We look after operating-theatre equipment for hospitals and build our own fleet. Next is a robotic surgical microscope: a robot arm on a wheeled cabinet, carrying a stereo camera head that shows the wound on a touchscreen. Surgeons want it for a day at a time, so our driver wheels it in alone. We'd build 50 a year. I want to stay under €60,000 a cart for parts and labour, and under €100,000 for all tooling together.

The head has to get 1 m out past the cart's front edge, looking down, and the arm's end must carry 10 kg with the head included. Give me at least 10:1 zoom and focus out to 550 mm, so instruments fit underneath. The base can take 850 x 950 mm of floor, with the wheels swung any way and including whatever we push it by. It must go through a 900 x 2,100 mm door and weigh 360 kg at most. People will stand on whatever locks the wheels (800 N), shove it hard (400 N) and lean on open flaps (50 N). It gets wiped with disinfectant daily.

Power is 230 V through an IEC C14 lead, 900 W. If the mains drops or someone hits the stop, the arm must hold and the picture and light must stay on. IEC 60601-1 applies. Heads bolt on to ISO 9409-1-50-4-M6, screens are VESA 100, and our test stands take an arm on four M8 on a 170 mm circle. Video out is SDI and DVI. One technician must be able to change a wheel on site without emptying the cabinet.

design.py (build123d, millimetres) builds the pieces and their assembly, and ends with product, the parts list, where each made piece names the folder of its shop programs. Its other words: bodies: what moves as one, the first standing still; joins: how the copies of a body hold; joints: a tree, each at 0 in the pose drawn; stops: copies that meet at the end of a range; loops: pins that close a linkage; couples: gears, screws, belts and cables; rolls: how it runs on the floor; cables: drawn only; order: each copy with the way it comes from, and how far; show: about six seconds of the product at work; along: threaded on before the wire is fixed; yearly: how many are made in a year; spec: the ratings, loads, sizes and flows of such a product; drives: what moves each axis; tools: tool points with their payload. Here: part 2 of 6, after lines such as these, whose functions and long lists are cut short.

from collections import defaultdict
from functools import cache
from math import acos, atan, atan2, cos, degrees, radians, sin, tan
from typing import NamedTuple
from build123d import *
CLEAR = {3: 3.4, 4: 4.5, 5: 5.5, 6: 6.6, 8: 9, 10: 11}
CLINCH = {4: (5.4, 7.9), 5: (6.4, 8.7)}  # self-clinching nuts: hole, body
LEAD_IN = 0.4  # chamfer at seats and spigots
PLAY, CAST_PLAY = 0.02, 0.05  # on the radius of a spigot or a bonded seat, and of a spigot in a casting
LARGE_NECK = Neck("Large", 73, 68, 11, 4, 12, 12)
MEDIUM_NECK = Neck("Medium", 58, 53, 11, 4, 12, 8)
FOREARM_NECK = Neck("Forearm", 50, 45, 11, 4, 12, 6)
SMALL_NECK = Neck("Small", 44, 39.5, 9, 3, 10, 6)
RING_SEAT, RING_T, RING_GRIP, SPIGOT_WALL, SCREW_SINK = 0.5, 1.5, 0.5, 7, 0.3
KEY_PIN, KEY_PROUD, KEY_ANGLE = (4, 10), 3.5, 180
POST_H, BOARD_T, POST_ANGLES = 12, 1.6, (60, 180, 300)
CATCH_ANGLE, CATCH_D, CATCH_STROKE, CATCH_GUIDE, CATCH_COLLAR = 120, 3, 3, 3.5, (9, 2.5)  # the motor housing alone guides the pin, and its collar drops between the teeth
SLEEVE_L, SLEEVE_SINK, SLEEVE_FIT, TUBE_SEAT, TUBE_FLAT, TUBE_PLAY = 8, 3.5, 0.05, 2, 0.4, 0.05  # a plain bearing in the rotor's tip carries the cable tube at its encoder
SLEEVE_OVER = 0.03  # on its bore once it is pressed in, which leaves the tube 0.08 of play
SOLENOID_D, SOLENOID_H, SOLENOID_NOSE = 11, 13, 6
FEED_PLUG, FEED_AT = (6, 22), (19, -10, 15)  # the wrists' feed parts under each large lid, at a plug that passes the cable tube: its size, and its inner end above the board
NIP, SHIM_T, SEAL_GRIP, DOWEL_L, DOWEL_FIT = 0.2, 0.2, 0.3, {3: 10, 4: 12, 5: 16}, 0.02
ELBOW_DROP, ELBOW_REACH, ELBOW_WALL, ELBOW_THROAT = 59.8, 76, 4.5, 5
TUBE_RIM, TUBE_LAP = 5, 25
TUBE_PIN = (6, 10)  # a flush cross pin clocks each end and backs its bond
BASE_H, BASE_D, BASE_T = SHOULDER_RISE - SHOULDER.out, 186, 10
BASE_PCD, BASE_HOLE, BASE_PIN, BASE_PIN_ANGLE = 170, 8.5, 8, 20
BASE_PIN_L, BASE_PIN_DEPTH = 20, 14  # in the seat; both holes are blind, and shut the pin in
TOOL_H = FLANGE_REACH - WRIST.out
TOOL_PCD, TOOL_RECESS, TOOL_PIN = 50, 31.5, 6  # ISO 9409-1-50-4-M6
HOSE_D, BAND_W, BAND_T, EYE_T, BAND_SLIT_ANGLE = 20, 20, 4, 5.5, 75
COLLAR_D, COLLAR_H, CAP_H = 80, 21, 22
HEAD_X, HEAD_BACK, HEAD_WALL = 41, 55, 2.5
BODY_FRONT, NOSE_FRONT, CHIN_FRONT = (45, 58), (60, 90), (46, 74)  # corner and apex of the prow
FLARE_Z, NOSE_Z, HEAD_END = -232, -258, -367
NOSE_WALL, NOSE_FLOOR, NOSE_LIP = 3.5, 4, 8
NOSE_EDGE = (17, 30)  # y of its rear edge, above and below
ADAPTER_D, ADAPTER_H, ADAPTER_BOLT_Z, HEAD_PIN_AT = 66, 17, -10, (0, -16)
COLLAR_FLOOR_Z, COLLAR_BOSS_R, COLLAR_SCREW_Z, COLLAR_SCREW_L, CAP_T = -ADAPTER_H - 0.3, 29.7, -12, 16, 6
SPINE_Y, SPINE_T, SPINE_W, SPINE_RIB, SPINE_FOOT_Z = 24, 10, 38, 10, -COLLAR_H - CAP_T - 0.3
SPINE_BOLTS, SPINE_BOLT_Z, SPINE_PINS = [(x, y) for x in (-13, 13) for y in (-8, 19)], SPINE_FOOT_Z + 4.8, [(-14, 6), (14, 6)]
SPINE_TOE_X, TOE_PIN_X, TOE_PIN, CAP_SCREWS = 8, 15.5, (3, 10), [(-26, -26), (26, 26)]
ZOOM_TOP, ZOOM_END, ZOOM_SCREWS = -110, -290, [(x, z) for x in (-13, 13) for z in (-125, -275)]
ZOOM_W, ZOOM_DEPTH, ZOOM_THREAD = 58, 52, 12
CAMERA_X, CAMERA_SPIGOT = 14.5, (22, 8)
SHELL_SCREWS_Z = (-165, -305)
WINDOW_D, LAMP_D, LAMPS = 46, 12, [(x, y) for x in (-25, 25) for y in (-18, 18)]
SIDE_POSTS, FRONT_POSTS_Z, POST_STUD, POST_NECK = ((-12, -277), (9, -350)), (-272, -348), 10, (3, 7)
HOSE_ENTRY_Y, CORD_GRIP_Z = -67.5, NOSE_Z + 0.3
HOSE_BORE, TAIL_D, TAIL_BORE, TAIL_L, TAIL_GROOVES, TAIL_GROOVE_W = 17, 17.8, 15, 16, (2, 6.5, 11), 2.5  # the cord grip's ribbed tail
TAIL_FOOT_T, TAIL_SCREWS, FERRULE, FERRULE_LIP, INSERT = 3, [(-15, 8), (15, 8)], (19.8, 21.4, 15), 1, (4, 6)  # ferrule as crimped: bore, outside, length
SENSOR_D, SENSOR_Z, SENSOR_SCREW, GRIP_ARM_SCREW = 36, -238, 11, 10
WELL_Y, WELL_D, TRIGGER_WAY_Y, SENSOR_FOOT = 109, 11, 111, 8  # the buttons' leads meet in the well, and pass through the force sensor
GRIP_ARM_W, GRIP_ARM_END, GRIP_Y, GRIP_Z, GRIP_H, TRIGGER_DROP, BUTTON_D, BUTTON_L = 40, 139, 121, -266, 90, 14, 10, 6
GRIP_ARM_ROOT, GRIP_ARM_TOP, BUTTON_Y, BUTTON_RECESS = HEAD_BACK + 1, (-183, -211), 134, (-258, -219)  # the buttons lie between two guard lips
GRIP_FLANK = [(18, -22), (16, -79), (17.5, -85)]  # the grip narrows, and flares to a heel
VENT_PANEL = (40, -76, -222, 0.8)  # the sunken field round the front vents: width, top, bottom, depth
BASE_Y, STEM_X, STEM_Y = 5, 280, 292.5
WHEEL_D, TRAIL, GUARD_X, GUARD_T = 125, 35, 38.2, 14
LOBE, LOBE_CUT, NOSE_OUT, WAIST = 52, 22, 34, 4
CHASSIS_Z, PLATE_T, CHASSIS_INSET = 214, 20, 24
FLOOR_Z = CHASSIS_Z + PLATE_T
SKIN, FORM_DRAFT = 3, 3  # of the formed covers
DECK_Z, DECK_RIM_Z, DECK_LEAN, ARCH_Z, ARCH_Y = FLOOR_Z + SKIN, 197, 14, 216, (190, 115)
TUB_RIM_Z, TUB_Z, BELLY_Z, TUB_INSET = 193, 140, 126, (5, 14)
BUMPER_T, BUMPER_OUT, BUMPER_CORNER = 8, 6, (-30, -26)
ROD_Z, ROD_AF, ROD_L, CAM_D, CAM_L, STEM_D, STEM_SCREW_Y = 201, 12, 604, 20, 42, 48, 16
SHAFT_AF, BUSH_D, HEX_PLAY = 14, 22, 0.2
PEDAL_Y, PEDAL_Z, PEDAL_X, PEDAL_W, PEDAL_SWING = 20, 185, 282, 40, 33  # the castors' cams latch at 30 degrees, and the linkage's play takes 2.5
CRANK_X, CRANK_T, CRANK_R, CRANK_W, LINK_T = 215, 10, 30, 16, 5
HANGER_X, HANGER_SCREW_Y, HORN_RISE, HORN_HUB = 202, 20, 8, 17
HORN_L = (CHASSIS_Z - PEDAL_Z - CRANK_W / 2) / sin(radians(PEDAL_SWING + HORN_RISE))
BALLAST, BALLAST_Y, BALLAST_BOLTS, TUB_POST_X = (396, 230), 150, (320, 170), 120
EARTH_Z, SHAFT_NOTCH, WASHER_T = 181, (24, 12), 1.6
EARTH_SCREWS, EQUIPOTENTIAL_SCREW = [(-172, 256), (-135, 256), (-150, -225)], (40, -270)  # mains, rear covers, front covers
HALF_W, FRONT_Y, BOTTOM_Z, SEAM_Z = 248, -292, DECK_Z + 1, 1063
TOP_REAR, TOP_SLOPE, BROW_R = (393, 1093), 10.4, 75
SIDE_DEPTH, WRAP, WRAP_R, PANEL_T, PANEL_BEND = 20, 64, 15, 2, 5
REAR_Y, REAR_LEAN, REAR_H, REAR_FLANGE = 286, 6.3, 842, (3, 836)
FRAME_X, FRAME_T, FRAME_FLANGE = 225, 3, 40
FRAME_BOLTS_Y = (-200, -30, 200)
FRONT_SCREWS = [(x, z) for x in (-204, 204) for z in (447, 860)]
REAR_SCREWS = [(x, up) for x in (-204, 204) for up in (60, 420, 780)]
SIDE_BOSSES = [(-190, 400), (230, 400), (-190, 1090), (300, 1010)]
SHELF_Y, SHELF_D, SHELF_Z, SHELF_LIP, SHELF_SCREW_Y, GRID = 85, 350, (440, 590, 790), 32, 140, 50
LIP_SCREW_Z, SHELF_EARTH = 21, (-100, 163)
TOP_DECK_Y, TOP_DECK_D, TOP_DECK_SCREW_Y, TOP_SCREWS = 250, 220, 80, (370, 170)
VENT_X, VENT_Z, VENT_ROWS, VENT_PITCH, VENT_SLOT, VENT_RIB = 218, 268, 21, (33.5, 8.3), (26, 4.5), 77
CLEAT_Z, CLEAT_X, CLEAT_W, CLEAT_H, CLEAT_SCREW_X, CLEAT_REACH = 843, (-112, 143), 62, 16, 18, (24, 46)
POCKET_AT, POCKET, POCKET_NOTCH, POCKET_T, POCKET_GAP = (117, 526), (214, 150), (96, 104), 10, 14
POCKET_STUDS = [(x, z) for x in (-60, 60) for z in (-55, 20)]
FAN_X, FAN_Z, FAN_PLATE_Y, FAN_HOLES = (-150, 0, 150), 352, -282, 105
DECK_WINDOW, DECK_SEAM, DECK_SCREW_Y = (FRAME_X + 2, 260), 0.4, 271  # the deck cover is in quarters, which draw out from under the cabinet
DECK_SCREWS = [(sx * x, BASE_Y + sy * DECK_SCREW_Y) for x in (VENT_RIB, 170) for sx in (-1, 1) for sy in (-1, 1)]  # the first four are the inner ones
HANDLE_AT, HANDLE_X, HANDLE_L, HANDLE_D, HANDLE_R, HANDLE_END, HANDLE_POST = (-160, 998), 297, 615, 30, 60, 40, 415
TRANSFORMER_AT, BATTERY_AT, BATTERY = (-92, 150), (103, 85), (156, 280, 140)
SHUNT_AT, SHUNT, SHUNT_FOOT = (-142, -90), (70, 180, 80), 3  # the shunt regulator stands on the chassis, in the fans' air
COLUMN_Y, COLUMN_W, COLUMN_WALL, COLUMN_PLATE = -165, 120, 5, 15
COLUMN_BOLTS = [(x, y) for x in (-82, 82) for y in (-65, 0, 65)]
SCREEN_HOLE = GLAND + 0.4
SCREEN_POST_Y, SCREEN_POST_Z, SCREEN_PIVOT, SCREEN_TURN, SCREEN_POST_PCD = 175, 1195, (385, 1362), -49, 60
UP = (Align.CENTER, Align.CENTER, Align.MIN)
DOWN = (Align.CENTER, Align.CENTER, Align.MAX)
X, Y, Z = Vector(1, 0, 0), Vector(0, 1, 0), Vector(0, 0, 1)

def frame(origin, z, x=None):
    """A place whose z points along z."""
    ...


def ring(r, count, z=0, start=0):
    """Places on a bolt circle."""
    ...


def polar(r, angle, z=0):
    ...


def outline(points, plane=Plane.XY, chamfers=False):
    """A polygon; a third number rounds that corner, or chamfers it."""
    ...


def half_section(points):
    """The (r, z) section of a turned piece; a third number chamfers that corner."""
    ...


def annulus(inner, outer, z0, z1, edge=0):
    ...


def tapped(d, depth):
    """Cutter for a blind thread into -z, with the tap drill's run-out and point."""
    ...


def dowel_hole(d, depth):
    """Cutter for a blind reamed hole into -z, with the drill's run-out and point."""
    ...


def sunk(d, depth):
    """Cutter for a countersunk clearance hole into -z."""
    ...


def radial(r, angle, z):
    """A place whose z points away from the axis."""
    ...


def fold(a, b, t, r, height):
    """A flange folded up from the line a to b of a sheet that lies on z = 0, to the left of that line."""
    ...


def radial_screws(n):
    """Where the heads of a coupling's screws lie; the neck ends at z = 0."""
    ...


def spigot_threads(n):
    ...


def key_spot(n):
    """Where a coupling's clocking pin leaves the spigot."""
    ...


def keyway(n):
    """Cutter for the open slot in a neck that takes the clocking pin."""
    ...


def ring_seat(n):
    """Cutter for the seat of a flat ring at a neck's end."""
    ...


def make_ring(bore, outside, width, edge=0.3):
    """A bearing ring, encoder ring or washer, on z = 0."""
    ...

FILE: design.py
def make_catch():
    """The solenoid's plunger, drawn in: the brake is off."""
    with BuildPart() as catch:
        with Locations((0, 0, SOLENOID_H - 1)):
            Cylinder(3, 6, align=DOWN)
            Cylinder(CATCH_D / 2, SOLENOID_H - 1 + BOARD_T + POST_H + CATCH_GUIDE, align=DOWN)
    return catch.part


def make_catch_collar():
    return make_ring(CATCH_D - PLAY, *CATCH_COLLAR, 0)


def make_sleeve_bearing(t):
    """Drawn free: its thin wall passes the whole press fit on to the bore."""
    return make_ring(t.tube + SLEEVE_OVER + SLEEVE_FIT, t.shaft_bore + SLEEVE_FIT, SLEEVE_L, 0)


def make_feed_plug():
    """Both halves, mated."""
    r, length = FEED_PLUG[0] / 2, FEED_PLUG[1]
    with BuildPart() as plug:
        revolve(half_section([(0, 3), (1, 3), (1, 0), (r - 0.6, 0, 0.4), (r - 0.6, 9), (r, 9), (r, length, 0.6), (1, length), (1, length - 3), (0, length - 3)]), Axis.Z)
    return plug.part


def make_block(length, width, height):
    with BuildPart() as block:
        Box(length, width, height, align=UP)
    return block.part


# ================================================================ links
def make_base_flange():
    n = LARGE_NECK
    with BuildPart() as base:
        revolve(half_section([(n.bore, 0, 0.8), (n.r - RING_SEAT, 0, LEAD_IN), (n.r - RING_SEAT, -n.depth), (n.r + 1, -n.depth, 1), (n.r + 1, BASE_T - BASE_H), (BASE_D / 2, BASE_T - BASE_H, 1),
                              (BASE_D / 2, -BASE_H, 0.5), (n.bore - 1, -BASE_H, 0.5), (n.bore - 1, -n.depth - 1), (n.bore, -n.depth - 1)]), Axis.Z)
        with PolarLocations(BASE_PCD / 2, 4):
            Hole(BASE_HOLE / 2)
        with Locations(*[at * Rot(180, 0, 0) for at in ring(BASE_PCD / 2, 2, -BASE_H, BASE_PIN_ANGLE)]):
            add(dowel_hole(BASE_PIN + DOWEL_FIT, BASE_PIN_L - BASE_PIN_DEPTH), mode=Mode.SUBTRACT)
        with Locations(*radial_screws(n)):
            add(sunk(n.screw, 7), mode=Mode.SUBTRACT)
        add(keyway(n), mode=Mode.SUBTRACT)
    return base.part


def make_diamond_pin():
    """Its head is relieved along x, toward the round pin, so that the pitch of the two holes may stray."""
    r = BASE_PIN / 2
    with BuildPart() as pin:
        Cylinder(r, BASE_PIN_L, align=UP)
        for side in (-1, 1):
            extrude(outline([(side * 1, r), (side * 3, 0), (side * 1, -r), (side * 5, -r), (side * 5, r)], Plane.XY.offset(BASE_PIN_DEPTH)), BASE_PIN_L, dir=Z, mode=Mode.SUBTRACT)
    return pin.part


def make_tool_flange():
    n, face = SMALL_NECK, -TOOL_H
    with BuildPart() as flange:
        revolve(half_section([(n.bore, 0, 0.6), (n.r - RING_SEAT, 0, LEAD_IN), (n.r - RING_SEAT, -n.depth), (n.r + 1, -n.depth, 1), (n.r + 1, -19, 0.6), (n.r - 0.5, -19), (n.r - 0.5, face, 1.5),
                              (TOOL_RECESS / 2, face, LEAD_IN), (TOOL_RECESS / 2, face + 6), (10, face + 6), (10, face + 13), (n.bore, face + 13)]), Axis.Z)
        with PolarLocations(TOOL_PCD / 2, 4, 45):
            Hole(3)
        with Locations((TOOL_PCD / 2, 0)):
            Hole((TOOL_PIN - DOWEL_FIT) / 2)
        with Locations(*radial_screws(n)):
            add(sunk(n.screw, 7), mode=Mode.SUBTRACT)
        add(keyway(n), mode=Mode.SUBTRACT)
    return flange.part


def elbow_bend(wall=0):
    """The passive elbow's body, or with a wall its hollow: a barrel whose end sweeps round into the forearm's neck."""
    a, b = MEDIUM_NECK, FOREARM_NECK
    sections = []
    for k in range(7):
        turn = radians(15 * k)
        radius = a.r + (b.r - a.r) * (1 - cos(2 * turn)) / 2
        throat = Vector(a.r + (ELBOW_REACH - b.depth - a.r) * (1 - cos(turn)), 0, -ELBOW_THROAT - (ELBOW_DROP - b.r - ELBOW_THROAT) * sin(turn))
        inward = Vector(cos(turn), 0, sin(turn))
        with BuildSketch(Plane(throat - inward * radius, x_dir=inward, z_dir=(sin(turn), 0, -cos(turn)))) as section:
            Circle(radius - wall)
        sections.append(section.sketch.face())
    with BuildPart() as bend:
        loft(sections)
    return bend.part


@cache
def elbow_skin(stock=0):
    with BuildPart() as skin:
        add(elbow_bend())
        with Locations((0, 0, stock)):
            Cylinder(MEDIUM_NECK.r, ELBOW_THROAT + stock, align=DOWN)
        with Locations(ELBOW_OUTLET * Pos(0, 0, stock)):
            Cylinder(FOREARM_NECK.r, FOREARM_NECK.depth + stock, align=DOWN)
    return skin.part


@cache
def elbow_room(stock=0, prints=1):
    with BuildPart() as room:
        add(elbow_bend(ELBOW_WALL))
        Cylinder(MEDIUM_NECK.r, MEDIUM_NECK.depth, align=DOWN, mode=Mode.SUBTRACT)
        with Locations((0, 0, prints)):
            Cylinder(MEDIUM_NECK.bore - stock, MEDIUM_NECK.depth + 0.5 + prints, align=DOWN)
        with Locations(ELBOW_OUTLET * Pos(0, 0, prints)):
            Cylinder(FOREARM_NECK.bore - stock, FOREARM_NECK.depth + 0.5 + prints, align=DOWN)
    return room.part


ELBOW_OUTLET = frame((ELBOW_REACH, 0, -ELBOW_DROP), X, Z)


def make_elbow_piece():
    with BuildPart() as elbow:
        add(elbow_skin())
        add(elbow_room(), mode=Mode.SUBTRACT)
        for n, end in ((MEDIUM_NECK, Pos()), (FOREARM_NECK, ELBOW_OUTLET)):
            with Locations(end):
                add(ring_seat(n), mode=Mode.SUBTRACT)
                add(keyway(n), mode=Mode.SUBTRACT)
            with Locations(*[end * at for at in radial_screws(n)]):
                add(sunk(n.screw, 7), mode=Mode.SUBTRACT)
    return elbow.part


def tube_pins(size, length):
    return [radial(size[0] / 2, KEY_ANGLE, z) for z in (TUBE_LAP / 2, length - TUBE_LAP / 2)]


def make_tube(size, length):
    with BuildPart() as tube:
        revolve(annulus(size[1] / 2, size[0] / 2, 0, length), Axis.Z)
        with Locations(*tube_pins(size, length)):
            Hole((TUBE_PIN[0] + DOWEL_FIT) / 2, 5)
    return tube.part


def make_tube_end(n, size, pin=KEY_ANGLE):
    lap, inner = size[1] / 2 - 0.05, n.bore - SPIGOT_WALL
    throat = min(inner, size[1] / 2 - 4)
    step = [(throat, 0, 1), (inner, 0)] if throat < inner else []
    with BuildPart() as sleeve:
        revolve(half_section([(inner, -n.depth, LEAD_IN), (n.bore - CAST_PLAY, -n.depth, 0.8), (n.bore - CAST_PLAY, 0), (n.r + 0.8, 0), (n.r + 0.8, TUBE_RIM, 0.6),
                              (lap, TUBE_RIM), (lap, TUBE_RIM + TUBE_LAP, 0.8), (throat, TUBE_RIM + TUBE_LAP, LEAD_IN), *step]), Axis.Z)
        with Locations(*spigot_threads(n)):
            Hole(n.screw / 2, SPIGOT_WALL / 2 + 1)
        with Locations(key_spot(n)):
            Hole((KEY_PIN[0] - DOWEL_FIT) / 2, SPIGOT_WALL + 1)
        with Locations(radial(size[1] / 2, pin, TUBE_RIM + TUBE_LAP / 2)):
            Hole((TUBE_PIN[0] - DOWEL_FIT) / 2, TUBE_PIN[1])
    return sleeve.part


def hose_offset(size):
    return size[0] / 2 + 1 + HOSE_D / 2


def band_screw(size):
    return polar(size[0] / 2 + BAND_T + 4, BAND_SLIT_ANGLE) * Pos(0, 6, 0) * Rot(-90, 0, 0)


def make_hose_band(size):
    r, eye = size[0] / 2, hose_offset(size)
    with BuildPart() as band:
        with BuildSketch():
            Circle(r + BAND_T)
            with Locations((eye, 0)):
                Circle(HOSE_D / 2 + EYE_T)
            make_hull()
            with Locations(polar(r + BAND_T + 3, BAND_SLIT_ANGLE)):
                RectangleRounded(12, 12, 2)
                Rectangle(20, 1.5, mode=Mode.SUBTRACT)
            Circle(r, mode=Mode.SUBTRACT)
            with Locations((eye - 3, 0)):
                SlotOverall(HOSE_D + 6.4, HOSE_D + 0.4, mode=Mode.SUBTRACT)
        extrude(amount=BAND_W / 2, both=True)
        with Locations(band_screw(size)):
            Hole(1.8, 14)
    return band.part


# ================================================================ head
def head_section(z, front, inset=0):
    """A rounded box with a prow toward -y."""
    x, back, corner, apex = HEAD_X - inset, HEAD_BACK - inset, front[0] - inset, front[1] - inset
    return outline([(x, back, 14 - inset), (-x, back, 14 - inset), (-x, -corner, 9 - inset), (0, -apex, 36 - inset), (x, -corner, 9 - inset)], Plane.XY.offset(z))


def nose_front(z):
    share = (z - NOSE_Z) / (HEAD_END - NOSE_Z)
    return tuple(a + (b - a) * share for a, b in zip(NOSE_FRONT, CHIN_FRONT))


def nose_body(inset=0, end=HEAD_END):
    with BuildPart() as body:
        loft([head_section(NOSE_Z, NOSE_FRONT, inset), head_section(end, nose_front(end), inset)], ruled=True)
    return body.part


def nose_share(grow=0):
    """Seen from the side: what of the head's lower end is the nose."""
    lip = HEAD_END + NOSE_LIP + grow
    return outline([(-120, NOSE_Z), (NOSE_EDGE[0] + grow, NOSE_Z), (NOSE_EDGE[1] + grow, lip, 8), (80, lip), (80, HEAD_END - 5), (-120, HEAD_END - 5)], Plane.YZ)


def marker_spots():
    lean = atan((NOSE_FRONT[1] - CHIN_FRONT[1]) / (NOSE_Z - HEAD_END))
    sides = [frame((s * HEAD_X, y, z), s * X) for s in (-1, 1) for y, z in SIDE_POSTS]
    return sides + [frame((0, head_section(z, nose_front(z)).bounding_box().min.Y, z), (0, -cos(lean), -sin(lean))) for z in FRONT_POSTS_Z]


def collar_screws(r):
    """Four radial screws hold the whole head on its adapter."""
    return [radial(r, angle, COLLAR_SCREW_Z) for angle in (0, 90, 180, 270)]


def make_head_adapter():
    """It stays on the tool flange, ISO 9409-1-50-4-M6, when the head comes off."""
    r, pilot = ADAPTER_D / 2 - PLAY, TOOL_RECESS / 2 - PLAY
    with BuildPart() as adapter:
        revolve(half_section([(0, 4), (pilot, 4, LEAD_IN), (pilot, 0), (r, 0, LEAD_IN), (r, -ADAPTER_H, 1), (0, -ADAPTER_H)]), Axis.Z)
        with Locations(*[at * Rot(180, 0, 0) for at in ring(TOOL_PCD / 2, 4, -ADAPTER_H, 45)]):
            CounterBoreHole(CLEAR[6] / 2, 5.5, ADAPTER_H + ADAPTER_BOLT_Z)
        with Locations((TOOL_PCD / 2, 0, 0)):
            add(dowel_hole(TOOL_PIN + DOWEL_FIT, 6), mode=Mode.SUBTRACT)
        with Locations(frame((*HEAD_PIN_AT, -ADAPTER_H), -Z)):
            add(dowel_hole(KEY_PIN[0] + DOWEL_FIT, 5), mode=Mode.SUBTRACT)
        with Locations(*collar_screws(r)):
            add(tapped(4, 10.5), mode=Mode.SUBTRACT)
    return adapter.part


def make_collar():
    """A cup that seats on the tool flange's face; the spine is pinned and bolted under its floor."""
    r, bore = COLLAR_D / 2, ADAPTER_D / 2
    with BuildPart() as collar:
        revolve(half_section([(8, COLLAR_FLOOR_Z), (bore, COLLAR_FLOOR_Z), (bore, 0, 0.8), (r, 0, 0.5), (r, -COLLAR_H, 0.5), (COLLAR_BOSS_R, -COLLAR_H), (COLLAR_BOSS_R, SPINE_FOOT_Z, LEAD_IN), (8, SPINE_FOOT_Z)]), Axis.Z)
        with Locations(*[(*at, COLLAR_FLOOR_Z) for at in SPINE_BOLTS]):
            CounterBoreHole(CLEAR[5] / 2, 4.6, COLLAR_FLOOR_Z - SPINE_BOLT_Z)
        with Locations(*SPINE_PINS):
            Hole((KEY_PIN[0] + DOWEL_FIT) / 2)
        with Locations(HEAD_PIN_AT):
            Hole((KEY_PIN[0] - DOWEL_FIT) / 2)
        with Locations(*collar_screws(r - SCREW_SINK)):
            add(sunk(4, r - bore + 1), mode=Mode.SUBTRACT)
        with Locations(*[frame((*at, -COLLAR_H), -Z) for at in CAP_SCREWS]):
            add(tapped(3, 8), mode=Mode.SUBTRACT)
    return collar.part


SPINE_END = HEAD_END + NOSE_FLOOR


def toe_spots(x, z):
    return [frame((s * x, SPINE_Y + SPINE_T / 2, z), -Z) for s in (-1, 1)]


def make_spine():
    """The optical chassis: a gusset and a rib carry it down to the zoom, which stiffens the rest. It lies on its side here: x is the head's y, y the head's z."""
    back, side = SPINE_Y + SPINE_T, Plane.YZ.location.inverse()
    with BuildPart() as spine:
        extrude(outline([(-16, SPINE_FOOT_Z), (back + SPINE_RIB, SPINE_FOOT_Z), (back + SPINE_RIB, -135), (back, -151, 12), (back, SPINE_END), (SPINE_Y, SPINE_END), (SPINE_Y, -70, 12), (-16, -47)]), SPINE_W / 2, both=True)
        with Locations(*[side * frame((x, back, z), Y) for x, z in ZOOM_SCREWS]):
            Hole(CLEAR[4] / 2, SPINE_T + 1)
        with Locations(*[side * frame((0, back, z), Y) for z in (SENSOR_Z - SENSOR_SCREW, SENSOR_Z + SENSOR_SCREW, *SHELL_SCREWS_Z)]):
            Hole(2, SPINE_T + 1)
        with Locations(*[side * Pos(*at, SPINE_FOOT_Z) for at in SPINE_BOLTS]):
            add(tapped(5, 12.5), mode=Mode.SUBTRACT)
        with Locations(*[side * Pos(*at, SPINE_FOOT_Z) for at in SPINE_PINS]):
            add(dowel_hole(KEY_PIN[0] - DOWEL_FIT, 6.5), mode=Mode.SUBTRACT)
        with Locations(*[side * at for at in toe_spots(SPINE_TOE_X, SPINE_END)]):
            add(tapped(4, 9.5), mode=Mode.SUBTRACT)
        with Locations(*[side * at for at in toe_spots(TOE_PIN_X, SPINE_END)]):
            add(dowel_hole(TOE_PIN[0] - DOWEL_FIT, 7), mode=Mode.SUBTRACT)
    return spine.part


def make_head_cap():
    end = -COLLAR_H - CAP_H
    with BuildPart() as cap:
        extrude(head_section(end, BODY_FRONT), CAP_H)
        fillet(cap.edges().group_by(Axis.Z)[-1], 7)
        extrude(head_section(end, BODY_FRONT, HEAD_WALL), CAP_H - CAP_T, mode=Mode.SUBTRACT)
        Hole(COLLAR_BOSS_R + 0.3, 40)
        with Locations(*CAP_SCREWS):
            Hole(1.8, 40)
    return cap.part


def head_sleeve(inset=0):
    top = -COLLAR_H - CAP_H - 0.3
    flare = [(0, 0), (0.4, 0.07), (0.7, 0.3), (0.88, 0.65), (1, 1)]
    with BuildPart() as sleeve:
        extrude(head_section(FLARE_Z, BODY_FRONT, inset), top - FLARE_Z)
        loft([head_section(FLARE_Z + (NOSE_Z + 4 - FLARE_Z) * down + 1.2 * inset * -out, tuple(a + (b - a) * out for a, b in zip(BODY_FRONT, NOSE_FRONT)), inset) for down, out in flare], ruled=True)
        extrude(head_section(NOSE_Z, NOSE_FRONT, inset), 4 - 1.2 * inset)
        add(nose_body(inset))
    return sleeve.part


def tail_foot(r, ear):
    """Round the hose and the cord grip's two screws."""
    with BuildSketch() as foot:
        Circle(r)
        with Locations(*TAIL_SCREWS):
            Circle(ear)
        for x, y in TAIL_SCREWS:
            span, toward = Vector(x, y).length, degrees(atan2(y, x))
            edges = [toward + s * degrees(acos((r - ear) / span)) for s in (-1, 1)]
            corners = [polar(r, edges[0]), Pos(x, y) * polar(ear, edges[0]), Pos(x, y) * polar(ear, edges[1]), polar(r, edges[1])]
            add(outline([tuple(at.position)[:2] for at in corners]))
        with Locations((0, TAIL_SCREWS[0][1])):
            Rectangle(2 * TAIL_SCREWS[1][0], 2 * ear)
    return foot.sketch.face()


def make_head_shell():
    with BuildPart() as shell:
        add(head_sleeve())
        add(head_sleeve(HEAD_WALL), mode=Mode.SUBTRACT)
        extrude(Pos(0, 0, 0.3) * nose_share(0.3), 60, both=True, mode=Mode.SUBTRACT)
        with Locations(*[frame((0, HEAD_BACK - 1, z), -Y) for z in SHELL_SCREWS_Z]):
            Cylinder(7, HEAD_BACK - 1 - SPINE_Y - SPINE_T, align=UP)
        with Locations(*[frame((0, HEAD_BACK, z), Y) for z in SHELL_SCREWS_Z]):
            CounterBoreHole(2.3, 4, HEAD_BACK - SPINE_Y - SPINE_T - 4, 25)
        with Locations(frame((0, HEAD_BACK, SENSOR_Z), Y)):
            Hole(SENSOR_D / 2 + 1, 5)
        entry = Pos(0, HOSE_ENTRY_Y, CORD_GRIP_Z)
        add(extrude(entry * tail_foot(FERRULE[1] / 2 + 3, 5.5), 20, dir=Z, mode=Mode.PRIVATE) & head_sleeve(1))  # the cord grip's foot bears under this pad
        with Locations(entry):
            Hole(FERRULE[1] / 2 + 0.2, 35)
            with Locations(*TAIL_SCREWS):
                Hole(INSERT[0] / 2, INSERT[1] + 1)
        width, top, bottom, depth = VENT_PANEL
        field = extrude(outline([(x * width / 2, z, 12) for x, z in ((-1, bottom), (1, bottom), (1, top), (-1, top))], Plane.XZ), HEAD_BACK + 10, mode=Mode.PRIVATE)
        add(field - extrude(head_section(bottom, BODY_FRONT, depth), top - bottom, mode=Mode.PRIVATE), mode=Mode.SUBTRACT)
        with Locations(*[(0, -BODY_FRONT[1], -92 - 7 * k) for k in range(11)], *[(0, HEAD_BACK, -62 - 7 * k) for k in range(10)]):
            Box(28, 24, 2.8, mode=Mode.SUBTRACT)  # vents
    return shell.part


@cache
def nose_casting():
    with BuildPart() as nose:
        add(nose_body())
        fillet(nose.edges().group_by(Axis.Z)[0], 3)
        add(nose_body(NOSE_WALL, SPINE_END), mode=Mode.SUBTRACT)
        extrude(nose_share(), 60, both=True, mode=Mode.INTERSECT)
    return nose.part


def make_nose():
    with BuildPart() as nose:
        add(nose_casting())
        with Locations(frame((0, 0, HEAD_END), -Z)):
            CounterBoreHole(WINDOW_D / 2 - 3, WINDOW_D / 2 + 0.05, 2, 6)
        with Locations(*[(x, y, HEAD_END) for x, y in LAMPS]):
            Hole(LAMP_D / 2 + 0.05, 6)
        with Locations(*toe_spots(SPINE_TOE_X, HEAD_END)):
            add(sunk(4, 6), mode=Mode.SUBTRACT)
        with Locations(*toe_spots(TOE_PIN_X, HEAD_END)):
            Hole((TOE_PIN[0] + DOWEL_FIT) / 2, 6)
        with Locations(*marker_spots()):
            Hole(2, NOSE_WALL + 2)
    return nose.part


def make_marker_post():
    """A tracking sphere snaps over its head into the neck, and seats on the collar."""
    with BuildPart() as post:
        revolve(half_section([(0, -POST_STUD), (2, -POST_STUD, 0.5), (2, -1.3), (1.5, -1.3), (1.5, 0), (5, 0), (5, 1.5, 0.4), (2, 1.5), (2, 10, 0.6), (0, 10)]), Axis.Z)
        with Locations((0, 0, POST_NECK[1])):
            Torus(POST_NECK[0], POST_NECK[0] / 2, mode=Mode.SUBTRACT)
    return post.part


def grip_arm_blank():
    """It lies on its side here: x is the head's y, y the head's z."""
    with BuildPart() as blank:
        extrude(outline([(GRIP_ARM_ROOT, GRIP_Z, 1), (GRIP_ARM_END, GRIP_Z, 3), (GRIP_ARM_END, GRIP_ARM_TOP[1], 4), (GRIP_ARM_ROOT, GRIP_ARM_TOP[0], 1)]), GRIP_ARM_W / 2, both=True)
    return blank.part


def make_grip_arm():
    root, (low, high) = GRIP_ARM_ROOT, BUTTON_RECESS
    with BuildPart() as arm:
        add(grip_arm_blank())
        with Locations((BUTTON_Y, low)):
            Box(10, high - low, GRIP_ARM_W, align=(Align.MIN, Align.MIN, Align.CENTER), mode=Mode.SUBTRACT)
        with Locations(*[frame((BUTTON_Y, SENSOR_Z, s * GRIP_ARM_SCREW), X) for s in (-1, 1)]):
            CounterBoreHole(CLEAR[5] / 2, BUTTON_D / 2, BUTTON_Y - root - 22, 90)
        with Locations(frame((GRIP_Y, GRIP_Z, 0), -Y)):
            add(tapped(8, 14), mode=Mode.SUBTRACT)
        with Locations(frame((WELL_Y, GRIP_Z, 0), -Y)):
            Hole(WELL_D / 2, SENSOR_Z - GRIP_Z + 9)
        with Locations(frame((root, SENSOR_Z, 0), -X)):
            Hole(CLEAR[5] / 2, WELL_Y - root)
    return arm.part


def make_grip():
    with BuildPart() as grip:
        revolve(half_section([(CLEAR[8] / 2, 0), (GRIP_FLANK[0][0], 0, 1), *GRIP_FLANK, (GRIP_FLANK[-1][0], -GRIP_H, 2), (7, -GRIP_H), (7, -48), (CLEAR[8] / 2, -48)]), Axis.Z)
        with Locations(frame((0, -18, -TRIGGER_DROP), -Y)):
            Hole(BUTTON_D / 2, BUTTON_L + 4)  # the terminals and leads lie behind the button
        with Locations((0, TRIGGER_WAY_Y - GRIP_Y)):
            Hole(1.75, TRIGGER_DROP)
    return grip.part


def make_button():
    with BuildPart() as button:
        revolve(outline([(0, -BUTTON_L), (BUTTON_D / 2 - 0.2, -BUTTON_L), (BUTTON_D / 2 - 0.2, 0), (6.5, 0), (6.5, 1.5), (4.5, 1.5), (4.5, 5, 1.5), (0, 5)], Plane.XZ), Axis.Z)
        for z in (-1, -3.5):  # barbed ribs
            revolve(half_section([(4, z), (BUTTON_D / 2 + 0.7, z), (BUTTON_D / 2 + 0.7, z - 1.2), (4, z - 2.5)]), Axis.Z)
    return button.part


def cord_grip_blank():
    """As turned, with a round foot."""
    r, bore, foot = TAIL_D / 2, TAIL_BORE / 2, Vector(TAIL_SCREWS[0]).length + 4.5
    with BuildPart() as blank:
        revolve(half_section([(bore, -TAIL_FOOT_T, 0.6), (foot, -TAIL_FOOT_T), (foot, 0), (r, 0), (r, TAIL_L, 0.5), (bore, TAIL_L, 0.3)]), Axis.Z)
    return blank.part


def make_cord_grip():
    """The hose is crimped onto its ribbed tail, and the leads pass slack through the bore. A pull presses its foot against the shell; two screws take the twist."""
    with BuildPart() as grip:
        extrude(tail_foot(TAIL_D / 2 + 0.2, 4), -TAIL_FOOT_T)
        Cylinder(TAIL_D / 2, TAIL_L, align=UP)
        add(cord_grip_blank(), mode=Mode.INTERSECT)
        for z in TAIL_GROOVES:
            revolve(annulus(HOSE_BORE / 2, TAIL_D, z, z + TAIL_GROOVE_W), Axis.Z, mode=Mode.SUBTRACT)
        with Locations(*TAIL_SCREWS):
            Hole(CLEAR[3] / 2)
    return grip.part


def make_hose_ferrule():
    """As crimped: its lip grips the tail, and it squeezes the hose's wall by a third over each rib."""
    bore, outside, length = FERRULE
    with BuildPart() as ferrule:
        revolve(half_section([(TAIL_D / 2, 0), (outside / 2, 0), (outside / 2, length, 0.3), (bore / 2, length), (bore / 2, FERRULE_LIP), (TAIL_D / 2, FERRULE_LIP)]), Axis.Z)
    return ferrule.part


def camera_screws(y):
    return [frame((s * CAMERA_X, y, ZOOM_TOP - CAMERA_SPIGOT[1] / 2), -Y) for s in (-1, 1)]


def make_zoom_optics():
    with BuildPart() as zoom:
        with Locations((0, SPINE_Y, ZOOM_TOP)):
            Box(ZOOM_W, ZOOM_DEPTH, ZOOM_TOP - ZOOM_END, align=(Align.CENTER, Align.MAX, Align.MAX))
        fillet(zoom.edges().filter_by(Axis.Z).group_by(Axis.Y)[0], 8)
        revolve(half_section([(0, ZOOM_END), (23, ZOOM_END), (23, ZOOM_END - 22, 1), (21, ZOOM_END - 22), (21, SPINE_END + 4, 1), (18, SPINE_END + 4), (18, SPINE_END + 7), (0, SPINE_END + 7)]), Axis.Z)
        with Locations(*[frame((x, SPINE_Y, z), Y) for x, z in ZOOM_SCREWS]):
            Hole(2, ZOOM_THREAD)
        with Locations(*[(s * CAMERA_X, 0, ZOOM_TOP) for s in (-1, 1)]):  # the cameras' centring mounts
            Hole(CAMERA_SPIGOT[0] / 2 + PLAY, CAMERA_SPIGOT[1] + 1)
        with Locations(*camera_screws(SPINE_Y - ZOOM_DEPTH)):
            Hole(2, ZOOM_DEPTH - SPINE_Y)
    return zoom.part


def make_lens_motor():
    with BuildPart() as motor:
        Cylinder(8, 46, align=UP)
        with Locations((0, 4, 0)):
            Box(16, 10, 8, align=UP)
    return motor.part


def make_camera():
    with BuildPart() as camera:
        with Locations((0, 5, ZOOM_TOP)):
            Box(28, 34, 30, align=UP)
        with Locations((0, 0, ZOOM_TOP)):
            Cylinder(CAMERA_SPIGOT[0] / 2, CAMERA_SPIGOT[1], align=DOWN)
    return camera.part


def make_illuminator():
    with BuildPart() as lamp:
        revolve(half_section([(0, 0.8 - NOSE_FLOOR), (LAMP_D / 2, 0.8 - NOSE_FLOOR, 0.3), (LAMP_D / 2, 0), (7.5, 0), (7.5, 22, 2), (3, 22), (3, 30), (0, 30)]), Axis.Z)
    return lamp.part


def make_disc(d, height):
    with BuildPart() as disc:
        Cylinder(d / 2, height, align=UP)
    return disc.part


SENSOR_L = HEAD_BACK + 1 - SPINE_Y - SPINE_T


def make_force_sensor():
    with BuildPart() as sensor:
        Cylinder(SENSOR_D / 2, SENSOR_L, align=UP)
        with Locations(*[(0, s * SENSOR_SCREW, SENSOR_L) for s in (-1, 1)]):
            CounterBoreHole(CLEAR[4] / 2, 3.8, SENSOR_L - SENSOR_FOOT)
        with Locations(*[(s * GRIP_ARM_SCREW, 0, SENSOR_L) for s in (-1, 1)]):
            Hole(2.5, 10)
        with Locations((0, 0, SENSOR_L)):  # the cable way
            Hole(CLEAR[5] / 2, SENSOR_L - SENSOR_FOOT + 3)
        with Locations(frame((SENSOR_D / 2, 0, SENSOR_FOOT), X)):
            Hole(2.5, SENSOR_D / 2)
    return sensor.part


# ================================================================ base
STEMS = [(sx * STEM_X, BASE_Y + sy * STEM_Y) for sy in (-1, 1) for sx in (-1, 1)]
BALLAST_SPOTS = [(0, BASE_Y + s * BALLAST_Y) for s in (-1, 1)]
BALLAST_HOLES = [(sx * BALLAST_BOLTS[0] / 2, sy * BALLAST_BOLTS[1] / 2) for sx in (-1, 1) for sy in (-1, 1)]
TUB_POSTS = [(s * TUB_POST_X, y) for _, y in BALLAST_SPOTS for s in (-1, 1)]
SHUNT_SCREWS = [(0, s * (SHUNT[1] / 2 + 10)) for s in (-1, 1)]
BATTERY_SCREWS = [(sx * 35, sy * (BATTERY[1] / 2 + 8)) for sx in (-1, 1) for sy in (-1, 1)]

@cache
def base_plan(inset, z):
    """The base from above: a waisted square with a lobe over each castor."""
    a, b = STEM_X, STEM_Y
    quarter = [(a - WAIST, b - 100, 60), (a + LOBE, b - 30, 40), (a + LOBE, b + LOBE_CUT, 36), (a + LOBE_CUT, b + LOBE, 36), (a - 35, b + LOBE, 40), (a - 85, b + NOSE_OUT, 60)]
    half = quarter + [(-x, y, r) for x, y, r in quarter[::-1]]
    with BuildSketch() as plan:
        add(outline(half + [(-x, -y, r) for x, y, r in half]))
        if inset:
            offset(amount=-inset)
    return Pos(0, BASE_Y, z) * plan.sketch.face()


def make_chassis():
    with BuildPart() as chassis:
        extrude(base_plan(CHASSIS_INSET, 0), PLATE_T, dir=Z)
        with Locations(*[(x, y + s * STEM_SCREW_Y, PLATE_T) for x, y in STEMS for s in (-1, 1)]):
            add(sunk(8, PLATE_T + 1), mode=Mode.SUBTRACT)
        with Locations(*[(sx * (HANGER_X + CRANK_T / 2), PEDAL_Y + sy * HANGER_SCREW_Y, PLATE_T) for sx in (-1, 1) for sy in (-1, 1)]):
            add(sunk(5, PLATE_T + 1), mode=Mode.SUBTRACT)
        with Locations(*[(x, at + y) for _, at in BALLAST_SPOTS for x, y in BALLAST_HOLES], *[(x, COLUMN_Y + y) for x, y in COLUMN_BOLTS], TRANSFORMER_AT):
            Hole(5)
        with Locations(*[(s * (FRAME_X - 24), y) for s in (-1, 1) for y in FRAME_BOLTS_Y], *[(BATTERY_AT[0] + x, BATTERY_AT[1] + y) for x, y in BATTERY_SCREWS], *EARTH_SCREWS, EQUIPOTENTIAL_SCREW,
                       *[(SHUNT_AT[0] + x, SHUNT_AT[1] + y) for x, y in SHUNT_SCREWS]):
            Hole(3)
        with Locations(*DECK_SCREWS):
            Hole(2.5)
    return chassis.part


def make_ballast():
    with BuildPart() as ballast:
        with BuildSketch():
            RectangleRounded(*BALLAST, 10)
        extrude(amount=PLATE_T)
        with Locations(*BALLAST_HOLES):
            Hole(CLEAR[10] / 2)
        with Locations((-TUB_POST_X, 0), (TUB_POST_X, 0)):
            Hole(3)
    return ballast.part


def deck_form(wall=0, below=0):
    """The deck cover's outside, or with a wall the tool that it is formed over."""
    lean = DECK_LEAN / (DECK_Z - DECK_RIM_Z)
    inset = wall / cos(atan(lean))
    with BuildPart() as deck:
        loft([base_plan(inset - below * lean, DECK_RIM_Z - below), base_plan(inset + DECK_LEAN - wall * lean, DECK_Z - wall)], ruled=True)
        fillet(deck.edges().group_by(Axis.Z)[-1], 8 - wall)
    return deck.part


def deck_window(side):
    """What the cabinet takes out of a rear quarter."""
    x, y = side * DECK_WINDOW[0], BASE_Y + DECK_WINDOW[1]
    return outline([(-side * 20, BASE_Y - 20), (x, BASE_Y - 20), (x, y, 6), (-side * 20, y)], Plane.XY.offset(DECK_Z))


def deck_arch():
    """The deck's rim rises over each pedal."""
    return outline([(BASE_Y + side * y, z) for side in (-1, 1) for y, z in ((ARCH_Y[0], DECK_RIM_Z - 1), (ARCH_Y[1], ARCH_Z))[::side]], Plane.YZ)


def make_deck_cover(side):
    """The rear right quarter, or its mirror image; turned round, they are the front ones. With a quarter off, its castor's screws and the lock rod lie open."""
    with BuildPart() as deck:
        add(deck_form())
        add(deck_form(SKIN, 2), mode=Mode.SUBTRACT)
        split(bisect_by=Plane((side * DECK_SEAM / 2, 0, 0), z_dir=side * X))
        split(bisect_by=Plane((0, BASE_Y + DECK_SEAM / 2, 0), z_dir=Y))
        extrude(deck_window(side), SKIN + 1, both=True, mode=Mode.SUBTRACT)
        extrude(deck_arch(), STEM_X + 10, both=True, mode=Mode.SUBTRACT)
        with Locations(*[(x, y, DECK_Z) for x, y in DECK_SCREWS]):
            Hole(3.3, 5)
    return deck.part


def tub_form(wall=0, above=0):
    """The base tub's outside, or with a wall its tool. Its belly hangs lower between the castors."""
    lean = (TUB_INSET[1] - TUB_INSET[0]) / (TUB_RIM_Z - TUB_Z)
    side, front, arm = STEM_X - WAIST - TUB_INSET[1] - 7 - wall, STEM_Y + NOSE_OUT - TUB_INSET[1] - 7 - wall, 178 - wall

    def belly(z):
        out = (z - TUB_Z) * 0.2
        quarter = [(side + out, arm + out, 20 - wall), (arm + out, arm + out, 30 + wall), (arm + out, front + out, 20 - wall)]
        half = quarter + [(-x, y, r) for x, y, r in quarter[::-1]]
        return Pos(0, BASE_Y) * outline(half + [(-x, -y, r) for x, y, r in half], Plane.XY.offset(z))

    with BuildPart() as lower:
        loft([belly(BELLY_Z + wall), belly(TUB_Z + wall + 4)], ruled=True)
        fillet(lower.edges().group_by(Axis.Z)[0], 6 - wall)
    with BuildPart() as tub:
        loft([base_plan(TUB_INSET[1] + wall - wall * lean, TUB_Z + wall), base_plan(TUB_INSET[0] + wall - above * lean, TUB_RIM_Z + above)], ruled=True)
        fillet(tub.edges().group_by(Axis.Z)[0], 6 - wall)
        add(lower.part)
    return tub.part


TUB_LEAN = atan((TUB_INSET[1] - TUB_INSET[0]) / (TUB_RIM_Z - TUB_Z))
EARTH = frame((0, BASE_Y - STEM_Y - NOSE_OUT + TUB_INSET[0] + (TUB_RIM_Z - EARTH_Z) * tan(TUB_LEAN), EARTH_Z), (0, -cos(TUB_LEAN), -sin(TUB_LEAN)), X)


def bumper_notches():
    """The tub's rim steps down under each bumper."""
    u, v = (c - 0.5 for c in BUMPER_CORNER)
    return [outline([(x + a * x / STEM_X, y + b * (y - BASE_Y) / STEM_Y) for a, b in ((u, v), (80, v), (80, 80), (u, 80))], Plane.XY.offset(DECK_RIM_Z - BUMPER_T - 0.3)) for x, y in STEMS]


def make_base_tub():
    with BuildPart() as tub:
        add(tub_form())
        add(tub_form(SKIN, 2), mode=Mode.SUBTRACT)
        with Locations(*[(x, y, TUB_Z) for x, y in STEMS]):
            Hole(STEM_D / 2 + 1, 8)
        with Locations(*[(x, y, BELLY_Z) for x, y in TUB_POSTS]):
            Hole(3.5, 5)
        with Locations((0, PEDAL_Y, PEDAL_Z - SHAFT_NOTCH[1])):
            Box(2 * STEM_X + 20, SHAFT_NOTCH[0], 30, align=UP, mode=Mode.SUBTRACT)
        for notch in bumper_notches():
            extrude(notch, BUMPER_T, dir=Z, mode=Mode.SUBTRACT)
        with Locations(EARTH):
            Hole(3.3, 6)
    return tub.part


def make_earth_plate():
    with BuildPart() as plate:
        extrude(outline([(-30, -15, 7), (30, -15, 7), (39, 11, 1), (-39, 11, 1)]), SKIN)
        Hole(3.3)
    return plate.part


def make_earth_stud():
    with BuildPart() as stud:
        revolve(half_section([(0, -14), (3, -14), (3, 0), (9, 0), (9, 3, 1), (3, 3), (3, 13, 1), (0, 13)]), Axis.Z)
    return stud.part


def make_bumper():
    """It fills the rear right lobe, and leads a knock straight into the castor's steel stem, which is the origin."""
    with BuildPart() as bumper:
        with BuildSketch():
            add(Pos(-STEM_X, -BASE_Y - STEM_Y) * base_plan(-BUMPER_OUT, 0))
            with Locations(BUMPER_CORNER):
                Rectangle(100, 100, align=Align.MIN, mode=Mode.INTERSECT)
            SlotCenterPoint((-25, -25), (0, 0), STEM_D + 0.1, mode=Mode.SUBTRACT)
            Rectangle(40, ROD_AF + 8, align=(Align.MAX, Align.CENTER), mode=Mode.SUBTRACT)  # the lock rod's way
        extrude(amount=BUMPER_T)
    return bumper.part


STEM_FOOT, STEM_PIN = 134, 20


def make_castor_stem():
    with BuildPart() as stem:
        with Locations((0, 0, STEM_FOOT)):
            Cylinder(STEM_D / 2, CHASSIS_Z - STEM_FOOT, align=UP)
            Hole(STEM_PIN / 2 + 0.04, 32)
        with Locations(frame((0, 0, ROD_Z), X)):
            Hole(CAM_D / 2 + 0.04)
        with Locations((0, -STEM_SCREW_Y, CHASSIS_Z), (0, STEM_SCREW_Y, CHASSIS_Z)):
            Hole(4, 18)
    return stem.part


def make_castor_fork():
    """The swivelling part, with a guard outside each wheel that pushes cables aside."""
    hub = WHEEL_D / 2
    with BuildPart() as fork:
        revolve(outline([(0, 62), (12, 66), (22, 92), (22, STEM_FOOT - 0.1), (STEM_PIN / 2, STEM_FOOT - 0.1), (STEM_PIN / 2, STEM_FOOT + 31.9), (0, STEM_FOOT + 31.9)], Plane.XZ), Axis.Z)
        with Locations(*[frame((s * 13.8, TRAIL, hub), s * X) for s in (-1, 1)]):
            Cylinder(hub + 1.5, 30, align=UP, mode=Mode.SUBTRACT)
        with Locations(frame((0, TRAIL, hub), X)):
            Cylinder(hub - 12, 27.6)
            Cylinder(8, 100)
        for side in (-1, 1):
            with BuildSketch(Plane((side * GUARD_X, TRAIL, hub), x_dir=(0, side, 0), z_dir=(side, 0, 0))):
                Ellipse(52, 58)
                for sx in (-1, 1):
                    for sy in (-1, 1):
                        add(outline([(sx * 52, sy * 59, 6), (sx * 16, sy * 52), (sx * 49, sy * 14)]))
                Ellipse(45, 50, mode=Mode.SUBTRACT)
                with Locations(*[(sx * 41, sy * 47) for sx in (-1, 1) for sy in (-1, 1)]):
                    Circle(4, mode=Mode.SUBTRACT)
                Circle(22)
                with PolarLocations(33, 6, 0):
                    Rectangle(33, 6)
            extrude(amount=GUARD_T)
    return fork.part


def make_hub_cap():
    with BuildPart() as cap:
        revolve(outline([(0, 0), (17, 0), (17, 2, 1.5), (0, 2)], Plane.XZ), Axis.Z)
    return cap.part


def make_castor_wheels():
    with BuildPart() as wheels:
        for side in (-1, 1):
            revolve(outline([(8.04, side * 14), (WHEEL_D / 2, side * 14, 6), (WHEEL_D / 2, side * 38, 6), (50, side * 38), (48, side * 30), (18, side * 30), (16, side * 38), (8.04, side * 38)], Plane.XZ), Axis.Z)
    return wheels.part


def make_hex_sleeve(flats, d, length, collar=0):
    """A castor's cam, or with a collar the pedal shaft's bush."""
    with BuildPart() as sleeve:
        Cylinder(d / 2, length, align=UP)
        if collar:
            Cylinder(d / 2 + 2, collar, align=DOWN)
        with BuildSketch():
            RegularPolygon((flats + HEX_PLAY) / 2, 6, major_radius=False)
        extrude(amount=length + 1, both=True, mode=Mode.SUBTRACT)
    return sleeve.part


def make_shaft_bush():
    return make_hex_sleeve(SHAFT_AF, BUSH_D - 0.08, CRANK_T, CRANK_X - HANGER_X - CRANK_T - 0.2)


def make_hex_rod(flats, length):
    with BuildPart() as rod:
        with BuildSketch():
            RegularPolygon(flats / 2, 6, major_radius=False)
        extrude(amount=length / 2, both=True)
    return rod.part


def set_spot(r, angle):
    """On the axis of a crank's set screw."""
    return polar(r, angle, CRANK_T / 2) * Rot(0, 90, 0)


def make_crank():
    """Its arm points along +x, which is down in the cart."""
    with BuildPart() as crank:
        with BuildSketch():
            Circle(12)
            SlotCenterPoint((CRANK_R / 2, 0), (CRANK_R, 0), CRANK_W)
            RegularPolygon((ROD_AF + HEX_PLAY) / 2, 6, major_radius=False, mode=Mode.SUBTRACT)
        extrude(amount=CRANK_T)
        with Locations((CRANK_R, 0)):
            Hole(3)
        with Locations(set_spot(9, -90)):
            Hole(2.5, 4)
    return crank.part


def make_pedal_crank():
    """Its two horns stop on the chassis, and take the foot's full weight."""
    with BuildPart() as crank:
        with BuildSketch():
            Circle(HORN_HUB)
            for length, angle in ((CRANK_R, 0), (HORN_L, 90 + HORN_RISE), (HORN_L, -90 - HORN_RISE)):
                with Locations(polar(length / 2, angle)):
                    SlotCenterToCenter(length, CRANK_W)
            RegularPolygon((SHAFT_AF + HEX_PLAY) / 2, 6, major_radius=False, rotation=30, mode=Mode.SUBTRACT)
        extrude(amount=CRANK_T)
        with Locations((CRANK_R, 0)):
            Hole(3)
        with Locations(set_spot(12, 60)):
            Hole(2.5, 6)
    return crank.part


LINK_PINS = [(BASE_Y - STEM_Y, ROD_Z - CRANK_R), (PEDAL_Y, PEDAL_Z - CRANK_R), (BASE_Y + STEM_Y, ROD_Z - CRANK_R)]


def make_link():
    with BuildPart() as link:
        with BuildSketch():
            for end in (LINK_PINS[0], LINK_PINS[2]):
                SlotCenterPoint(tuple((a + b) / 2 for a, b in zip(end, LINK_PINS[1])), end, 20)
        extrude(amount=LINK_T)
        with Locations(*LINK_PINS):
            Hole(4.2)
    return link.part


def make_hanger():
    top = PEDAL_Z - CHASSIS_Z
    with BuildPart() as hanger:
        extrude(outline([(top, -28), (20, -28, 10), (20, 28, 10), (top, 28)]), CRANK_T)
        Hole(BUSH_D / 2)
        with Locations(*[frame((top, s * HANGER_SCREW_Y, CRANK_T / 2), -X) for s in (-1, 1)]):
            add(tapped(5, 11.5), mode=Mode.SUBTRACT)
    return hanger.part


TREAD_Z, TREAD_Y, TREAD = 20, 93, (42, 36, 3)


def make_pedal():
    """A rocker: one tread locks the castors, the other frees them. x is down, y along the cart."""
    half = [(24, 25, 8), (-6, 80, 12), (-12, 115, 2), (-TREAD_Z, 115, 1), (-TREAD_Z, 70, 4), (-12, 30, 12)]
    with BuildPart() as pedal:
        extrude(outline(half + [(x, -y, r) for x, y, r in half[::-1]]), PEDAL_W)
        with BuildSketch():
            RegularPolygon(SHAFT_AF / 2 + 0.05, 6, major_radius=False, rotation=30)
        extrude(amount=PEDAL_W, mode=Mode.SUBTRACT)
        with Locations(frame((14, 0, PEDAL_W / 2), X)):
            Hole(3, 11.5)
    return pedal.part


def make_tread():
    with BuildPart() as tread:
        with BuildSketch():
            RectangleRounded(*TREAD[:2], 4)
        extrude(amount=TREAD[2])
    return tread.part


# ================================================================ cabinet
def top_z(y):
    """Height of the cabinet's sloping top."""
    return TOP_REAR[1] + (TOP_REAR[0] - y) * tan(radians(TOP_SLOPE))


def on_top(y, below=0):
    return Pos(0, y, top_z(y)) * Rot(-TOP_SLOPE, 0, 0) * Pos(0, 0, -below)


REAR = frame((0, REAR_Y, BOTTOM_Z), (0, cos(radians(REAR_LEAN)), -sin(radians(REAR_LEAN))), -X)
FRONT = Plane.XZ.offset(-FRONT_Y).location  # x across, y up, z out of the front panel
TOP_DECK = on_top(TOP_DECK_Y, PANEL_T)
HANDLE = Pos(0, *HANDLE_AT) * Rot(-TOP_SLOPE, 0, 0)
HANDLE_BOLTS = [tuple((HANDLE * Pos(0, y, 0)).position)[1:] for y in (0, HANDLE_POST)]
SHELF_SCREWS = [(SHELF_Y + s * SHELF_SCREW_Y, z - LIP_SCREW_Z) for z in SHELF_Z for s in (-1, 1)]
TOP_DECK_SCREWS = [tuple((TOP_DECK * Pos(0, s * TOP_DECK_SCREW_Y, -LIP_SCREW_Z)).position)[1:] for s in (-1, 1)]
TOP_HOLES = [(sx * TOP_SCREWS[0] / 2, sy * TOP_SCREWS[1] / 2) for sx in (-1, 1) for sy in (-1, 1)]
SCREEN_FOOT = (SCREEN_POST_Y - TOP_DECK_Y) / cos(radians(TOP_SLOPE))
SCREEN_HOLES = [(at.position.X, at.position.Y + SCREEN_FOOT) for at in ring(SCREEN_POST_PCD / 2, 4, 0, 45)]
SCREEN_LEAD = (0, 82)


def make_side_frame(side):
    """x runs along the cart, y up, and the flanges turn inward."""
    t, bend = FRAME_T, 2 * FRAME_T
    front, foot = FRONT_Y + PANEL_T + bend, FLOOR_Z + bend
    rear = lambda z: (REAR_Y + (z - BOTTOM_Z) * tan(radians(REAR_LEAN)) - bend / cos(radians(REAR_LEAN)), z)
    roof = lambda y: (y, top_z(y) - 4)
    with BuildPart() as plate:
        extrude(outline([(front, foot), rear(foot), rear(1080), roof(360), roof(-205), (front, 1130)]), t)
        for y0, y1, z0, z1 in ((-240, -100, 460, 940), (-20, 190, 280, 400), (-20, 190, 450, 545), (-20, 190, 605, 745), (-20, 190, 805, 1030)):
            extrude(outline([(y0, z0, 15), (y1, z0, 15), (y1, z1, 15), (y0, z1, 15)]), t, mode=Mode.SUBTRACT)
        add(fold((-250, foot), (250, foot), t, t, FRAME_FLANGE))
        add(fold((front, 880), (front, 432), t, t, FRAME_FLANGE))
        add(fold(rear(270), rear(1060), t, t, FRAME_FLANGE))
        with Locations(*SHELF_SCREWS, *TOP_DECK_SCREWS):
            Hole(CLEAR[5] / 2, t + 1)
        with Locations(*SIDE_BOSSES):
            Hole(CLEAR[6] / 2, t + 1)
        with Locations(*HANDLE_BOLTS):
            Hole(CLEAR[8] / 2, t + 1)
        with Locations(*[frame((y, FLOOR_Z, 24), Y) for y in FRAME_BOLTS_Y]):
            Hole(CLEAR[6] / 2, t + 1)
        with Locations(*[frame((front - bend, z, FRAME_X - x), X) for x, z in FRONT_SCREWS if x > 0]):
            Hole(CLINCH[4][0] / 2, t + 1)
        for spot in (REAR * Pos(x, up, 0) for x, up in REAR_SCREWS if x > 0):
            with Locations(frame((spot.position.Y, spot.position.Z, FRAME_X + spot.position.X), (cos(radians(REAR_LEAN)), -sin(radians(REAR_LEAN)), 0))):
                Hole(CLINCH[4][0] / 2, t + 1)
        if side > 0:
            mirror(about=Plane.XY, mode=Mode.REPLACE)
    return plate.part


def channel(width, lip, length, t, r):
    """A sheet with both edges folded down, its top on z = 0."""
    x = width / 2
    with BuildPart() as sheet:
        extrude(outline([(-x, -lip), (-x, 0, r + t), (x, 0, r + t), (x, -lip), (x - t, -lip), (x - t, -t, r), (t - x, -t, r), (t - x, -lip)], Plane.XZ), length / 2, both=True)
    return sheet.part


SHELF_W = 2 * (FRAME_X - FRAME_T)


def make_shelf():
    with BuildPart() as shelf:
        add(channel(SHELF_W, SHELF_LIP, SHELF_D, FRAME_T, FRAME_T))
        with GridLocations(GRID, GRID, 8, 6):
            Hole(CLEAR[4] / 2, FRAME_T + 1)
        with Locations(SHELF_EARTH):
            Hole(2, FRAME_T + 1)
        with Locations(*[frame((0, s * SHELF_SCREW_Y, -LIP_SCREW_Z), X) for s in (-1, 1)]):
            Hole(CLINCH[5][0] / 2)
    return shelf.part


def make_top_deck():
    with BuildPart() as deck:
        add(channel(SHELF_W, SHELF_LIP, TOP_DECK_D, FRAME_T, FRAME_T))
        add(Rot(0, 180, 0) * fold((12 - SHELF_W / 2, -TOP_DECK_D / 2), (SHELF_W / 2 - 12, -TOP_DECK_D / 2), FRAME_T, FRAME_T, SHELF_LIP))  # it stiffens the screen's seat
        with Locations(*TOP_HOLES):
            Hole(CLINCH[4][0] / 2, FRAME_T + 1)
        with Locations(*SCREEN_HOLES):
            Hole(CLEAR[6] / 2, FRAME_T + 1)
        with Locations(SCREEN_LEAD):
            Hole(SCREEN_HOLE / 2, FRAME_T + 1)
        with Locations(*[frame((0, s * TOP_DECK_SCREW_Y, -LIP_SCREW_Z), X) for s in (-1, 1)]):
            Hole(CLINCH[5][0] / 2)
    return deck.part


def make_fan_plate():
    """x across, y up from the deck, z toward the rear."""
    height, foot = 2 * (FAN_Z - DECK_Z) - 40, 2 * PANEL_T
    with BuildPart() as plate:
        extrude(outline([(-216, foot), (216, foot), (216, height, 5), (-216, height, 5)]), PANEL_T)
        add(fold((-105, foot), (105, foot), PANEL_T, PANEL_T, 26))
        with Locations(*[(x, FAN_Z - DECK_Z) for x in FAN_X]):
            Hole(57, 3)
            with GridLocations(FAN_HOLES, FAN_HOLES, 2, 2):
                Hole(CLEAR[4] / 2, 3)
        with Locations(*[frame((x, 0, y - FAN_PLATE_Y), Y) for x, y in DECK_SCREWS[:4] if y < 0]):
            Hole(CLEAR[5] / 2, 3)
    return plate.part


def vent_slots(rows, z0, half, ribs=()):
    """Cutter for staggered slots, cut short at the field's edges and at its ribs."""
    edges = [-half, *[x + s * 3 for x in ribs for s in (-1, 1)], half]
    slots = []
    for row in range(rows):
        for k in range(-7, 8):
            middle = (k + (row % 2) / 2) * VENT_PITCH[0]
            for lo, hi in zip(edges[::2], edges[1::2]):
                a, b = max(lo, middle - VENT_SLOT[0] / 2), min(hi, middle + VENT_SLOT[0] / 2)
                if b - a > 7:
                    slots.append(Pos((a + b) / 2, z0 + row * VENT_PITCH[1]) * slot(round(b - a, 2)))
    return Part(slots)


@cache
def slot(length):
    with BuildPart() as cutter:
        with BuildSketch(Plane.XY.offset(-1)):
            SlotOverall(length, VENT_SLOT[1])
        extrude(amount=PANEL_T + 2)
    return cutter.part.solid()


CLEAT_SCREWS = [(x + s * CLEAT_SCREW_X, CLEAT_Z - 1) for x in CLEAT_X for s in (-1, 1)]
POCKET_SCREWS = [(POCKET_AT[0] + x, POCKET_AT[1] + z) for x, z in POCKET_STUDS]
